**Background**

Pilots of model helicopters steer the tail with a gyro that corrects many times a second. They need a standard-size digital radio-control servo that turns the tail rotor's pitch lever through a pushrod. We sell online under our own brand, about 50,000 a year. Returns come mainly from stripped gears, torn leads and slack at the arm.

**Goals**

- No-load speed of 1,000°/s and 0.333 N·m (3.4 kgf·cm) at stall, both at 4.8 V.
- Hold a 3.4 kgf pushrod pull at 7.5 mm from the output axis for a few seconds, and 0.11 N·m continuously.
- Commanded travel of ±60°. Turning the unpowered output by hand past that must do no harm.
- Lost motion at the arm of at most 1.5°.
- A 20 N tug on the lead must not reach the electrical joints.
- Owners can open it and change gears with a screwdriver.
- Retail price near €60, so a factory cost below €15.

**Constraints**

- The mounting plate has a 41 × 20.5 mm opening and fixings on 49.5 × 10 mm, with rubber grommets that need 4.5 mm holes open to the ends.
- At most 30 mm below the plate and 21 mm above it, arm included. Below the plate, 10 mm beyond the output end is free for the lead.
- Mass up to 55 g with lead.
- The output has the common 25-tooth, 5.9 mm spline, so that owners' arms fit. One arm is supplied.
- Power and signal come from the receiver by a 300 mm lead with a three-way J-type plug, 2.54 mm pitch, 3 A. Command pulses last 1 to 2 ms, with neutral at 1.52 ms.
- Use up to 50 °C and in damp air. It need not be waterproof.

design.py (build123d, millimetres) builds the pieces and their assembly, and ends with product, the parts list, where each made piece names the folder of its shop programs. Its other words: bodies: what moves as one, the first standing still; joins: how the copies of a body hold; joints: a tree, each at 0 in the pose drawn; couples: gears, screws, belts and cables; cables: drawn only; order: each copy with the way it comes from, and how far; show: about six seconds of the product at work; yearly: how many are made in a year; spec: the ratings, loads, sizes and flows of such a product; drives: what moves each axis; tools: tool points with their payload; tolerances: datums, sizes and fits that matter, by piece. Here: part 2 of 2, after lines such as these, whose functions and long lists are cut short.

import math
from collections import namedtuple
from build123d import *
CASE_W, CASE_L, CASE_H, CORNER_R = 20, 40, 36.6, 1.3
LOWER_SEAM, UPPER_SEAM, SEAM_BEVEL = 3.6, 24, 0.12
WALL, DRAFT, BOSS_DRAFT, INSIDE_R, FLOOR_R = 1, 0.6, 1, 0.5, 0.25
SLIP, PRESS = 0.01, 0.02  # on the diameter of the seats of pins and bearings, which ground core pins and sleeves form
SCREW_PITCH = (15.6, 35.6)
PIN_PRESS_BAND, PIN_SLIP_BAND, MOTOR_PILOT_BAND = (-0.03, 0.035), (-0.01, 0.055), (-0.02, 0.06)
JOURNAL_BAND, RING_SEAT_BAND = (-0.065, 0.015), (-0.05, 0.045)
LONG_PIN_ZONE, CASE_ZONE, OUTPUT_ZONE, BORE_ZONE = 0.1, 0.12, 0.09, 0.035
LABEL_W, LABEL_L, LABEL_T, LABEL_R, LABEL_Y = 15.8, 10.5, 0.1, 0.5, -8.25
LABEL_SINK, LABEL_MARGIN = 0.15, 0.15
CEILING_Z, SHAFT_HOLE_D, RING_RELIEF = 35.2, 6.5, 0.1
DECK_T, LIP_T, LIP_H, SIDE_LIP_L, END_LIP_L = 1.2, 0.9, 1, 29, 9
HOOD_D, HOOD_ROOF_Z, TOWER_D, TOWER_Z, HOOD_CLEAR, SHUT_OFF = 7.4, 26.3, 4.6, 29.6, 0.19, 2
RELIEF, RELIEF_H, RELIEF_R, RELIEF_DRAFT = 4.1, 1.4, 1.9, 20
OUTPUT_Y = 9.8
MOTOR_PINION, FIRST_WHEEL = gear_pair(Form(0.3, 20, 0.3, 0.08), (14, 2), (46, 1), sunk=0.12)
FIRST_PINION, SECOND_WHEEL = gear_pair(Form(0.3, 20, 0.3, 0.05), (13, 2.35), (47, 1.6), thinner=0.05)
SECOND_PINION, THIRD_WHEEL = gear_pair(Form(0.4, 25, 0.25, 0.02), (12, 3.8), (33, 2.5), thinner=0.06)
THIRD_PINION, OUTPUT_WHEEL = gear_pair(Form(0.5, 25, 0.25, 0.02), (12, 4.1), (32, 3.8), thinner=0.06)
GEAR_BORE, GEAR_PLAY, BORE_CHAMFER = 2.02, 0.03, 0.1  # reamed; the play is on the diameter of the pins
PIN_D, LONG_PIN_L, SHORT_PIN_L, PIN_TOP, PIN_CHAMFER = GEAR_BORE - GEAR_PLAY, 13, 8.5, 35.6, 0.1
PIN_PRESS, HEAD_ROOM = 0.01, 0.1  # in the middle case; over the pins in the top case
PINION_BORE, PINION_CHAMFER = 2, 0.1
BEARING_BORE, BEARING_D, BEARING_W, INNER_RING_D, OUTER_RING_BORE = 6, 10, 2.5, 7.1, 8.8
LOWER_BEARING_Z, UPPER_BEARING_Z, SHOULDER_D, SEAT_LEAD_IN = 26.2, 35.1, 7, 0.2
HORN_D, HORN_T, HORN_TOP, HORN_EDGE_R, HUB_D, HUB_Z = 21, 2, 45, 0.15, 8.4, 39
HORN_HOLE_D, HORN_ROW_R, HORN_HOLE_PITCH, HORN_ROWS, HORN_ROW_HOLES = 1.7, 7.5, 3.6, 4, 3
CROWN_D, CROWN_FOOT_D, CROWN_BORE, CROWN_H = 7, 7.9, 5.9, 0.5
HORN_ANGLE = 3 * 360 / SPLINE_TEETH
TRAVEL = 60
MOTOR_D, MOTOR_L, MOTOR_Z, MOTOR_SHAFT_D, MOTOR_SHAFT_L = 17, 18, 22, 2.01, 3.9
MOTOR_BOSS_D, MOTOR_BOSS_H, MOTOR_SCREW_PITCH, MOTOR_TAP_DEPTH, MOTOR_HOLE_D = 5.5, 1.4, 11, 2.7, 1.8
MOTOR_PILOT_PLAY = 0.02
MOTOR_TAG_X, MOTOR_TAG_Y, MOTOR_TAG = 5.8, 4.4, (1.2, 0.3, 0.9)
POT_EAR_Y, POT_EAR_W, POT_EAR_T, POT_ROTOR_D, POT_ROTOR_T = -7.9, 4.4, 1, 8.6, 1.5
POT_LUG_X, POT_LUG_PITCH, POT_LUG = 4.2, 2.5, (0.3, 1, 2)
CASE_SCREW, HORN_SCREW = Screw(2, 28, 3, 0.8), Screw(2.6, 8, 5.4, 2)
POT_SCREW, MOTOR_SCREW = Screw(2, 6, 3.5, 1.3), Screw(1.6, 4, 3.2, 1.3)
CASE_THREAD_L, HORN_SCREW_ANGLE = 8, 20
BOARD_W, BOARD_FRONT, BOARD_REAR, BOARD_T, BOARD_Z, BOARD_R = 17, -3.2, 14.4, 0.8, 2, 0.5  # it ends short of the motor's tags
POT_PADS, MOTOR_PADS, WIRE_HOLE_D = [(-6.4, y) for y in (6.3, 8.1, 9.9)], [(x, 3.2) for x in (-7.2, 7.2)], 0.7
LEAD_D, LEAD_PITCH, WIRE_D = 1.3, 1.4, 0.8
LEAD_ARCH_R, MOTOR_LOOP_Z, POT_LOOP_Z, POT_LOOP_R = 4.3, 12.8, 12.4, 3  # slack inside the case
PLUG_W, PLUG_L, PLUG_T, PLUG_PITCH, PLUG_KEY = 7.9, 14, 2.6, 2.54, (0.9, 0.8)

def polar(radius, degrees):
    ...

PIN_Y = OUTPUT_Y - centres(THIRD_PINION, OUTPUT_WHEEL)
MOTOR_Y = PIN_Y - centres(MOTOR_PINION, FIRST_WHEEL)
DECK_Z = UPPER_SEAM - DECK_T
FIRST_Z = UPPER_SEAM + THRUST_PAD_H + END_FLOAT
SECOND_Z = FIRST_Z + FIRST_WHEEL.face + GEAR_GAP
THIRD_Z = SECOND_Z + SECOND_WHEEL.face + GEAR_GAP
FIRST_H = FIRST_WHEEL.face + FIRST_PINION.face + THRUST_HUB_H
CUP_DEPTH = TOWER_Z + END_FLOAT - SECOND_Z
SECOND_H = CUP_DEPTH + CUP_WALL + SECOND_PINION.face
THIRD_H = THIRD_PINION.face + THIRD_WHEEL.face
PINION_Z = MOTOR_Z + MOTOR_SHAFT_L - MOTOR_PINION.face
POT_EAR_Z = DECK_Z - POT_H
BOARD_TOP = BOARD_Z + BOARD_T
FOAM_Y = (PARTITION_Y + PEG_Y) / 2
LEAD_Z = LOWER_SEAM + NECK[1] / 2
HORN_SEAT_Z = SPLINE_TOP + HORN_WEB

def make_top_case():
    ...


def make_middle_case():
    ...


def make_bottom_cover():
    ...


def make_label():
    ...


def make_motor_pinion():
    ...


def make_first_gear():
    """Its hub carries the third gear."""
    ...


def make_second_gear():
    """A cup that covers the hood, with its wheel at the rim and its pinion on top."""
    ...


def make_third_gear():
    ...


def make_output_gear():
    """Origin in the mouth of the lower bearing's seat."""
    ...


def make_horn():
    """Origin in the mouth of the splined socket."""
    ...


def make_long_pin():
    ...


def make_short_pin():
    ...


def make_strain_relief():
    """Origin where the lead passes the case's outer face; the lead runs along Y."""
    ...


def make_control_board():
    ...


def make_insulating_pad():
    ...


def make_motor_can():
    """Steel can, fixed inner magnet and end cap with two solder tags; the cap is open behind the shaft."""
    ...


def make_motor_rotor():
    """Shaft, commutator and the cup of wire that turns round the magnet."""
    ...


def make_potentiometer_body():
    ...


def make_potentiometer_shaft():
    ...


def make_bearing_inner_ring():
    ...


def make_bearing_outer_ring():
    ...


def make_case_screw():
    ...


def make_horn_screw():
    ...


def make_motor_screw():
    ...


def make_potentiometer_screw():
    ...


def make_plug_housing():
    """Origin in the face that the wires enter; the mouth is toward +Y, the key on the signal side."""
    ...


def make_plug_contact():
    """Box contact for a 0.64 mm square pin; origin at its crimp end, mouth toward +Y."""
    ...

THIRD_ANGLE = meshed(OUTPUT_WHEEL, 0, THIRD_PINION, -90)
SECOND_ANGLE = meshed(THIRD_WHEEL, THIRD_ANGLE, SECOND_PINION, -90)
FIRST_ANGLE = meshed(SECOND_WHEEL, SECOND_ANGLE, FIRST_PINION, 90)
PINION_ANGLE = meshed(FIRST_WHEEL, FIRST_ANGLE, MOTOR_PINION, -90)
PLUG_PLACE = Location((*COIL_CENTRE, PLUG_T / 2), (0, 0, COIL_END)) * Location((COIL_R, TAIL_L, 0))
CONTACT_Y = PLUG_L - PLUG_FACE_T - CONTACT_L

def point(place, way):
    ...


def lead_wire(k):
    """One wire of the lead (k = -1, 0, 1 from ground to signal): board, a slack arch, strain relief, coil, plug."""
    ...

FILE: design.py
def motor_wire(k):
    """From a motor tag out past the can's edge, and in a tall service loop down into its pad: 25 mm."""
    pad_x, pad_y = MOTOR_PADS[k]
    x, y, z = math.copysign(MOTOR_TAG_X, pad_x), MOTOR_Y + MOTOR_TAG_Y + MOTOR_TAG[1] / 2, MOTOR_Z - MOTOR_L - 0.6 * MOTOR_TAG[2]
    run, bend_r = WIRE_D, 3.3 * WIRE_D
    rise_y = y + run + bend_r
    return [point((x, y, z), (0, 1, 0)),
            point((x, y + run, z), (0, 1, 0)),
            point((x, rise_y, z + bend_r), (0, 0, 1)),
            point((x, rise_y, MOTOR_LOOP_Z - bend_r), (0, 0, 1)),
            point(((x + pad_x) / 2, (rise_y + pad_y) / 2, MOTOR_LOOP_Z), (pad_x - x, pad_y - rise_y, 0)),
            point((pad_x, pad_y, MOTOR_LOOP_Z - bend_r), (0, 0, -1)),
            point((pad_x, pad_y, BOARD_TOP), (0, 0, -1))]


def potentiometer_wire(k):
    """From a potentiometer lug, through one turn of a service loop over the lead, down into its pad: 39 mm."""
    lug_y, (pad_x, pad_y), lead = OUTPUT_Y + (k - 1) * POT_LUG_PITCH, POT_PADS[k], 1.3 * WIRE_D
    way = [point((POT_LUG_X, lug_y, POT_EAR_Z - POT_LUG[2]), (0, 0, -1))]
    for angle in range(0, 451, 90):
        (u, v), (du, dv) = polar(POT_LOOP_R, -angle), polar(1, -angle - 90)
        way.append(point((POT_LUG_X - POT_LOOP_R + u, lug_y - lead * angle / 360, POT_LOOP_Z + v), (du, 0, dv)))
    return [*way,
            point((pad_x + POT_LOOP_R, pad_y, POT_LOOP_Z - POT_LOOP_R), (-1, 0, 0)),
            point((pad_x, pad_y, POT_LOOP_Z - 2 * POT_LOOP_R), (0, 0, -1)),
            point((pad_x, pad_y, BOARD_TOP), (0, 0, -1))]


if __name__ == "__main__":
    inner_ring, outer_ring = make_bearing_inner_ring(), make_bearing_outer_ring()
    case_screw, motor_screw, contact = make_case_screw(), make_motor_screw(), make_plug_contact()
    assembly = Compound(children=[
        Location() * make_middle_case(),  # Middle case-1
        Location() * make_top_case(),  # Top case-1
        Location() * make_bottom_cover(),  # Bottom cover-1
        Location((0, LABEL_Y, CASE_H - LABEL_SINK)) * make_label(),  # Label-1
        *[Location((p.position.X, p.position.Y, RELIEF_H), (180, 0, 0)) * case_screw for p in GridLocations(*SCREW_PITCH, 2, 2)],  # Case screw
        Location((0, MOTOR_Y, MOTOR_Z)) * make_motor_can(),  # Motor can-1
        Location((0, MOTOR_Y, MOTOR_Z)) * make_motor_rotor(),  # Motor rotor-1
        *[Location((k * MOTOR_SCREW_PITCH / 2, MOTOR_Y, UPPER_SEAM)) * motor_screw for k in (-1, 1)],  # Motor screw
        Location((0, MOTOR_Y, PINION_Z), (0, 0, PINION_ANGLE)) * make_motor_pinion(),  # Motor pinion-1
        Location((0, PIN_Y, PIN_TOP - LONG_PIN_L)) * make_long_pin(),  # Long pin-1
        Location((0, MOTOR_Y, PIN_TOP - SHORT_PIN_L)) * make_short_pin(),  # Short pin-1
        Location((0, PIN_Y, FIRST_Z), (0, 0, FIRST_ANGLE)) * make_first_gear(),  # First gear-1
        Location((0, MOTOR_Y, SECOND_Z), (0, 0, SECOND_ANGLE)) * make_second_gear(),  # Second gear-1
        Location((0, PIN_Y, THIRD_Z), (0, 0, THIRD_ANGLE)) * make_third_gear(),  # Third gear-1
        Location((0, OUTPUT_Y, LOWER_BEARING_Z)) * make_output_gear(),  # Output gear-1
        *[Location((0, OUTPUT_Y, z)) * inner_ring for z in (LOWER_BEARING_Z, UPPER_BEARING_Z)],  # Bearing inner ring
        *[Location((0, OUTPUT_Y, z)) * outer_ring for z in (LOWER_BEARING_Z, UPPER_BEARING_Z)],  # Bearing outer ring
        Location((0, OUTPUT_Y, HUB_Z), (0, 0, HORN_ANGLE)) * make_horn(),  # Horn-1
        Location((0, OUTPUT_Y, HORN_SEAT_Z), (0, 0, HORN_SCREW_ANGLE)) * make_horn_screw(),  # Horn screw-1
        Location((0, OUTPUT_Y, DECK_Z)) * make_potentiometer_body(),  # Potentiometer body-1
        Location((0, OUTPUT_Y, DECK_Z)) * make_potentiometer_shaft(),  # Potentiometer shaft-1
        Location((0, OUTPUT_Y + POT_EAR_Y, POT_EAR_Z), (180, 0, 0)) * make_potentiometer_screw(),  # Potentiometer screw-1
        Location((0, 0, BOARD_Z)) * make_control_board(),  # Control board-1
        Location((0, FOAM_Y, WALL)) * make_insulating_pad(),  # Insulating pad-1
        Location((0, CASE_L / 2, LEAD_Z)) * make_strain_relief(),  # Strain relief-1
        PLUG_PLACE * make_plug_housing(),  # Plug housing-1
        *[PLUG_PLACE * Location((k * PLUG_PITCH, CONTACT_Y, 0)) * contact for k in (-1, 0, 1)],  # Plug contact
    ])


def forming_thread(size, pitch, length):
    return [{"male": True, "d": size.d, "pitch": -pitch, "from": [0, 0, length - size.length], "to": [0, 0, -size.length]}]


def put(*copies, way=1, travel=20):
    return {"put": list(copies), "from": [0, 0, way], "travel": travel}


def hinge(name, y, z):
    return {"name": name, "type": "hinge", "on": "case", "moves": name, "at": [0, y, z], "axis": [0, 0, 1]}


def stage(follows, pinion_copy, pinion, drive, wheel_copy, wheel):
    return {"follows": follows, "drive": drive, "ratio": -wheel.teeth / pinion.teeth, "between": [pinion_copy, wheel_copy]}


def toleranced(y, z, d, band, zone=None):
    """A seat, bore or journal on the centre line, with its tolerance of size and, given a zone, of position."""
    return {"at": [0, round(y, 2), round(z, 2)], "d": round(d, 2), "size": band, **({"position": zone} if zone else {})}


STALL_TORQUE = 0.333
HELD_TORQUE = 0.11  # N m without overheating: 0.75 A, 1.1 W in the winding
LINK_HOLE = [polar(HORN_ROW_R, HORN_ANGLE)[0], OUTPUT_Y + polar(HORN_ROW_R, HORN_ANGLE)[1], HORN_TOP]
LOWER_RACE_Z, UPPER_RACE_Z = (z + BEARING_W / 2 for z in (LOWER_BEARING_Z, UPPER_BEARING_Z))
BLACK = "#262728 plastic"
MOTOR = "coreless DC motor 17 x 18, shaft 2 r6, 4.8 V, 16500 rpm, stall 6.5 mN m at 2.4 A"
POTENTIOMETER = "servo potentiometer 11 mm, 5k linear, 220 deg, shaft 3 with two flats"
BEARING = "ball bearing MR106, 6 x 10 x 2.5"
PLUG = "DC power and signal plug of the servo lead, J type connector, 3 ways at 2.54 mm, 4.8 V 3 A"

product = {
    "name": "Standard digital RC tail servo",
    "yearly": 50000,
    "pieces": {
        "Top case": {"folder": "top_case", "material": "PBT-GF30", "finish": BLACK},
        "Middle case": {"folder": "middle_case", "material": "PBT-GF30", "finish": BLACK},
        "Bottom cover": {"folder": "bottom_cover", "material": "PBT-GF30", "finish": BLACK},
        "Label": {"folder": "label", "material": "PET", "finish": "#161a26 plastic"},
        "Horn": {"folder": "horn", "material": "acetal (POM)", "finish": "#303134 plastic"},
        "Output gear": {"folder": "output_gear", "material": "PA6-GF30", "finish": "black plastic"},
        "Third gear": {"folder": "third_gear", "material": "PBT-GF30", "finish": "dark grey plastic"},
        "Second gear": {"folder": "second_gear", "material": "acetal (POM)", "finish": "white plastic"},
        "First gear": {"folder": "first_gear", "material": "PA6", "finish": "#ece6d2 plastic"},
        "Motor pinion": {"folder": "motor_pinion", "material": "brass C360", "finish": "brass"},
        "Long pin": {"folder": "long_pin", "material": "bearing steel 100Cr6", "finish": "steel"},
        "Short pin": {"folder": "short_pin", "material": "bearing steel 100Cr6", "finish": "steel"},
        "Control board": {"folder": "control_board", "material": "FR4", "finish": "green plastic"},
        "Insulating pad": {"folder": "insulating_pad", "material": "foam", "finish": "dark grey foam"},
        "Strain relief": {"folder": "strain_relief", "material": "rubber NBR", "finish": "black rubber"},
        "Motor can": {"bought": MOTOR, "material": "steel", "finish": "zinc steel", "grams": 17,
                      "threads": [{"male": False, "d": MOTOR_SCREW.d, "pitch": 0.35, "from": [k * MOTOR_SCREW_PITCH / 2, 0, 0],
                                   "to": [k * MOTOR_SCREW_PITCH / 2, 0, -MOTOR_TAP_DEPTH]} for k in (-1, 1)]},
        "Motor rotor": {"bought": MOTOR, "material": "steel", "finish": "copper", "grams": 2},
        "Potentiometer body": {"bought": POTENTIOMETER, "material": "PBT-GF30", "finish": "black plastic", "grams": 1.6},
        "Potentiometer shaft": {"bought": POTENTIOMETER, "material": "brass", "finish": "brass", "grams": 0.7},
        "Bearing inner ring": {"bought": BEARING, "material": "bearing steel 100Cr6", "finish": "steel", "grams": 0.26},
        "Bearing outer ring": {"bought": BEARING, "material": "bearing steel 100Cr6", "finish": "steel", "grams": 0.32},
        "Case screw": {"bought": "tapping screw for plastics 2 x 28, small pan head, cross recess", "material": "steel", "finish": "nickel", "grams": 0.7,
                       "threads": forming_thread(CASE_SCREW, 0.63, CASE_THREAD_L)},
        "Horn screw": {"bought": "tapping screw for plastics 2.6 x 8, binding head, cross recess", "material": "steel", "finish": "blackened steel", "grams": 0.55,
                       "threads": forming_thread(HORN_SCREW, 0.9, HORN_SCREW.length)},
        "Potentiometer screw": {"bought": "tapping screw for plastics 2 x 6, pan head, cross recess", "material": "steel", "finish": "nickel", "grams": 0.18,
                                "threads": forming_thread(POT_SCREW, 0.63, POT_SCREW.length)},
        "Motor screw": {"bought": "ISO7045 M1.6x4"},  # with a patch of thread locker
        "Plug housing": {"bought": PLUG, "material": "PA6", "finish": "black plastic", "grams": 0.25},
        "Plug contact": {"bought": PLUG, "material": "phosphor bronze", "finish": "gold", "grams": 0.08},
    },
    "bodies": {
        "case": ["Middle case-1"],
        "output": ["Output gear-1", "Horn-1", "Horn screw-1", "Bearing outer ring-1", "Bearing inner ring-2", "Potentiometer shaft-1"],
        "third gear": ["Third gear-1"],
        "second gear": ["Second gear-1"],
        "first gear": ["First gear-1"],
        "rotor": ["Motor rotor-1", "Motor pinion-1"],
    },
    "joins": [
        ["Motor pinion-1", "Motor rotor-1", "press"],
        # The top case slides over the pins, and both inner rings slide on their journals, so that no press goes through the balls
        ["Long pin-1", "Middle case-1", "press"],
        ["Short pin-1", "Middle case-1", "press"],
        ["Bearing outer ring-1", "Output gear-1", "press"],
        ["Bearing outer ring-2", "Top case-1", "press"],
        ["Potentiometer shaft-1", "Output gear-1", "press"],
        # Self-adhesive backs
        ["Label-1", "Top case-1", "glue"],
        ["Insulating pad-1", "Bottom cover-1", "glue"],
    ],
    "joints": [
        {**hinge("output", OUTPUT_Y, UPPER_BEARING_Z), "range": [-TRAVEL, TRAVEL]},  # as commanded; unpowered it can be turned to its stops at +-90
        hinge("third gear", PIN_Y, THIRD_Z),
        hinge("second gear", MOTOR_Y, TOWER_Z),
        hinge("first gear", PIN_Y, FIRST_Z),
        hinge("rotor", MOTOR_Y, MOTOR_Z),
    ],
    "couples": [
        stage("third gear", "Third gear-1", THIRD_PINION, "output", "Output gear-1", OUTPUT_WHEEL),
        stage("second gear", "Second gear-1", SECOND_PINION, "third gear", "Third gear-1", THIRD_WHEEL),
        stage("first gear", "First gear-1", FIRST_PINION, "second gear", "Second gear-1", SECOND_WHEEL),
        stage("rotor", "Motor pinion-1", MOTOR_PINION, "first gear", "First gear-1", FIRST_WHEEL),
    ],
    # At stall 6.2 mN m (2.3 A through the bridge) x 87 x 62% = 0.33 N m; without load 16500 rpm / 87 = 1137 degrees a second, before gear drag.
    "drives": [{"joint": "output", "by": ["Motor can-1", "Motor rotor-1"], "rated": HELD_TORQUE, "peak": STALL_TORQUE, "speed": 1000, "brake": False}],
    "tools": [{"on": "Horn-1", "at": LINK_HOLE, "payload_kg": 3.4}],
    # Rail 4.8 V, 2.4 A at stall: from the receiver by the plug and the red and black wires (0.3 mm2, 3 A) to J1; it feeds the H-bridge Q1 to Q4.
    # Rail 3.3 V, 10 mA: from the regulator U2; it feeds the controller U1, its clock U3 and the potentiometer's track.
    # Command pulse: white wire to J1 and on to U1. Motor: H-bridge (3 A) by two wires from M1. Potentiometer: three wires from RV1, wiper to U1's converter.
    # There is no brake and no stop button; the servo stops when its supply is removed.
    "cables": [
        *[{"d": LEAD_D, "finish": f"{colour} plastic", "through": lead_wire(k)} for k, colour in zip((-1, 0, 1), ("black", "red", "white"))],
        *[{"d": WIRE_D, "finish": f"{colour} plastic", "through": motor_wire(k)} for k, colour in enumerate(("red", "blue"))],
        *[{"d": WIRE_D, "finish": f"{colour} plastic", "through": potentiometer_wire(k)} for k, colour in enumerate(("green", "yellow", "orange"))],
    ],
    "order": [
        {"put": ["Middle case-1"]},
        # The shaft's rear end stands on an anvil, and a flat ram presses the pinion on until it meets the shaft's front end.
        # Motor and potentiometer get their wires on the bench; the free ends then hang over 20 mm out of the case.
        {"group": "motor", "steps": [{"put": ["Motor can-1", "Motor rotor-1"]}, put("Motor pinion-1", travel=5)]},
        put("@motor", way=-1, travel=25),
        put("Motor screw-1", "Motor screw-2", travel=10),
        put("Potentiometer body-1", "Potentiometer shaft-1", way=-1, travel=30),
        put("Potentiometer screw-1", way=-1, travel=22),
        put("Long pin-1", "Short pin-1", travel=10),
        put("First gear-1", travel=14),
        put("Second gear-1", travel=12),
        # Each bearing is pressed home on the bench, by its outer ring
        {"group": "output", "steps": [{"put": ["Output gear-1"]}, put("Bearing inner ring-1", "Bearing outer ring-1", way=-1, travel=5)]},
        put("@output", travel=12),
        put("Third gear-1", travel=16),
        {"group": "top", "steps": [{"put": ["Top case-1"]}, put("Bearing inner ring-2", "Bearing outer ring-2", way=-1, travel=15)]},
        put("@top"),
        # The lead comes with its plug. The strain relief is bonded on it with cyanoacrylate (60 mm2, over 100 N), and it is soldered to the loose board.
        # The board stands on edge in a nest before the case's mouth, both faces free, while the five wires are threaded and soldered.
        # Board and strain relief then go in together, onto the pegs and into the notch, and come out the same way for service.
        # Last, with the output held at neutral, the centre is stored in U1 through the pad on the board's underside.
        put("Plug housing-1", "Plug contact-1", "Plug contact-2", "Plug contact-3", travel=10),
        put("Control board-1", "Strain relief-1", way=-1, travel=10),
        {"group": "cover", "steps": [{"put": ["Bottom cover-1"]}, put("Insulating pad-1", travel=6)]},
        put("@cover", way=-1, travel=8),
        put("Case screw-1", "Case screw-2", "Case screw-3", "Case screw-4", way=-1, travel=30),
        put("Horn-1", travel=6),
        put("Horn screw-1", travel=12),
        put("Label-1", travel=12),
    ],
    "show": [
        {"move": {"output": 45}, "seconds": 0.8},
        {"move": {"output": -45}, "seconds": 1.2},
        {"move": {"output": TRAVEL}, "seconds": 1.2},
        {"move": {"output": -TRAVEL}, "seconds": 1.2},
        {"move": {"output": 15}, "seconds": 0.6},
        {"move": {"output": -10}, "seconds": 0.4},
        {"move": {"output": 0}, "seconds": 0.6},
    ],
    # Both cases are measured from the upper seam and the long pin's seat, toward the output; the gears' bores and seats run true to their teeth.
    "tolerances": {
        "Middle case": {"datums": [[CASE_W / 4, 0, UPPER_SEAM], [PIN_D / 2, PIN_Y, UPPER_SEAM - DECK_T / 2], [BEARING_BORE / 2, OUTPUT_Y, LOWER_RACE_Z]],
                        "features": [toleranced(PIN_Y, DECK_Z, PIN_D - PIN_PRESS, PIN_PRESS_BAND, LONG_PIN_ZONE),
                                     toleranced(MOTOR_Y, TOWER_Z - WALL, PIN_D - PIN_PRESS, PIN_PRESS_BAND),
                                     toleranced(MOTOR_Y, DECK_Z, MOTOR_BOSS_D + MOTOR_PILOT_PLAY, MOTOR_PILOT_BAND, CASE_ZONE),
                                     toleranced(OUTPUT_Y, LOWER_RACE_Z, BEARING_BORE - SLIP, JOURNAL_BAND, CASE_ZONE)]},
        "Top case": {"datums": [[(CASE_W - WALL) / 2, 0, UPPER_SEAM], [PIN_D / 2, PIN_Y, CEILING_Z], [BEARING_D / 2, OUTPUT_Y, UPPER_RACE_Z]],
                     "features": [*[toleranced(y, CEILING_Z, PIN_D + SLIP, PIN_SLIP_BAND) for y in (PIN_Y, MOTOR_Y)],
                                  toleranced(OUTPUT_Y, UPPER_RACE_Z, BEARING_D - PRESS, RING_SEAT_BAND, CASE_ZONE)]},
        "Output gear": {"features": [toleranced(0, LOWER_RACE_Z - LOWER_BEARING_Z, BEARING_D - PRESS, RING_SEAT_BAND, OUTPUT_ZONE),
                                     toleranced(0, UPPER_RACE_Z - LOWER_BEARING_Z, BEARING_BORE - SLIP, JOURNAL_BAND, OUTPUT_ZONE)]},
        "Third gear": {"features": [toleranced(0, THIRD_H / 2, GEAR_BORE, "H7", BORE_ZONE)]},
        "Second gear": {"features": [toleranced(0, (CUP_DEPTH + SECOND_H) / 2, GEAR_BORE, "H7", BORE_ZONE)]},
        "First gear": {"features": [toleranced(0, FIRST_H / 2, GEAR_BORE, "H7", BORE_ZONE)]},
        "Motor pinion": {"features": [toleranced(0, MOTOR_PINION.face / 2, PINION_BORE, "H6")]},
    },
    "spec": {
        "grams": 49,
        "volts": 4.8,
        "size": [None, None, HORN_TOP + CROWN_H],
        "loads": [{"joint": "output", "newton_metres": STALL_TORQUE},
                  {"on": "Horn-1", "newtons": round(1000 * STALL_TORQUE / HORN_ROW_R), "way": [*polar(1, HORN_ANGLE + 90), 0], "at": LINK_HOLE}],
    },
}
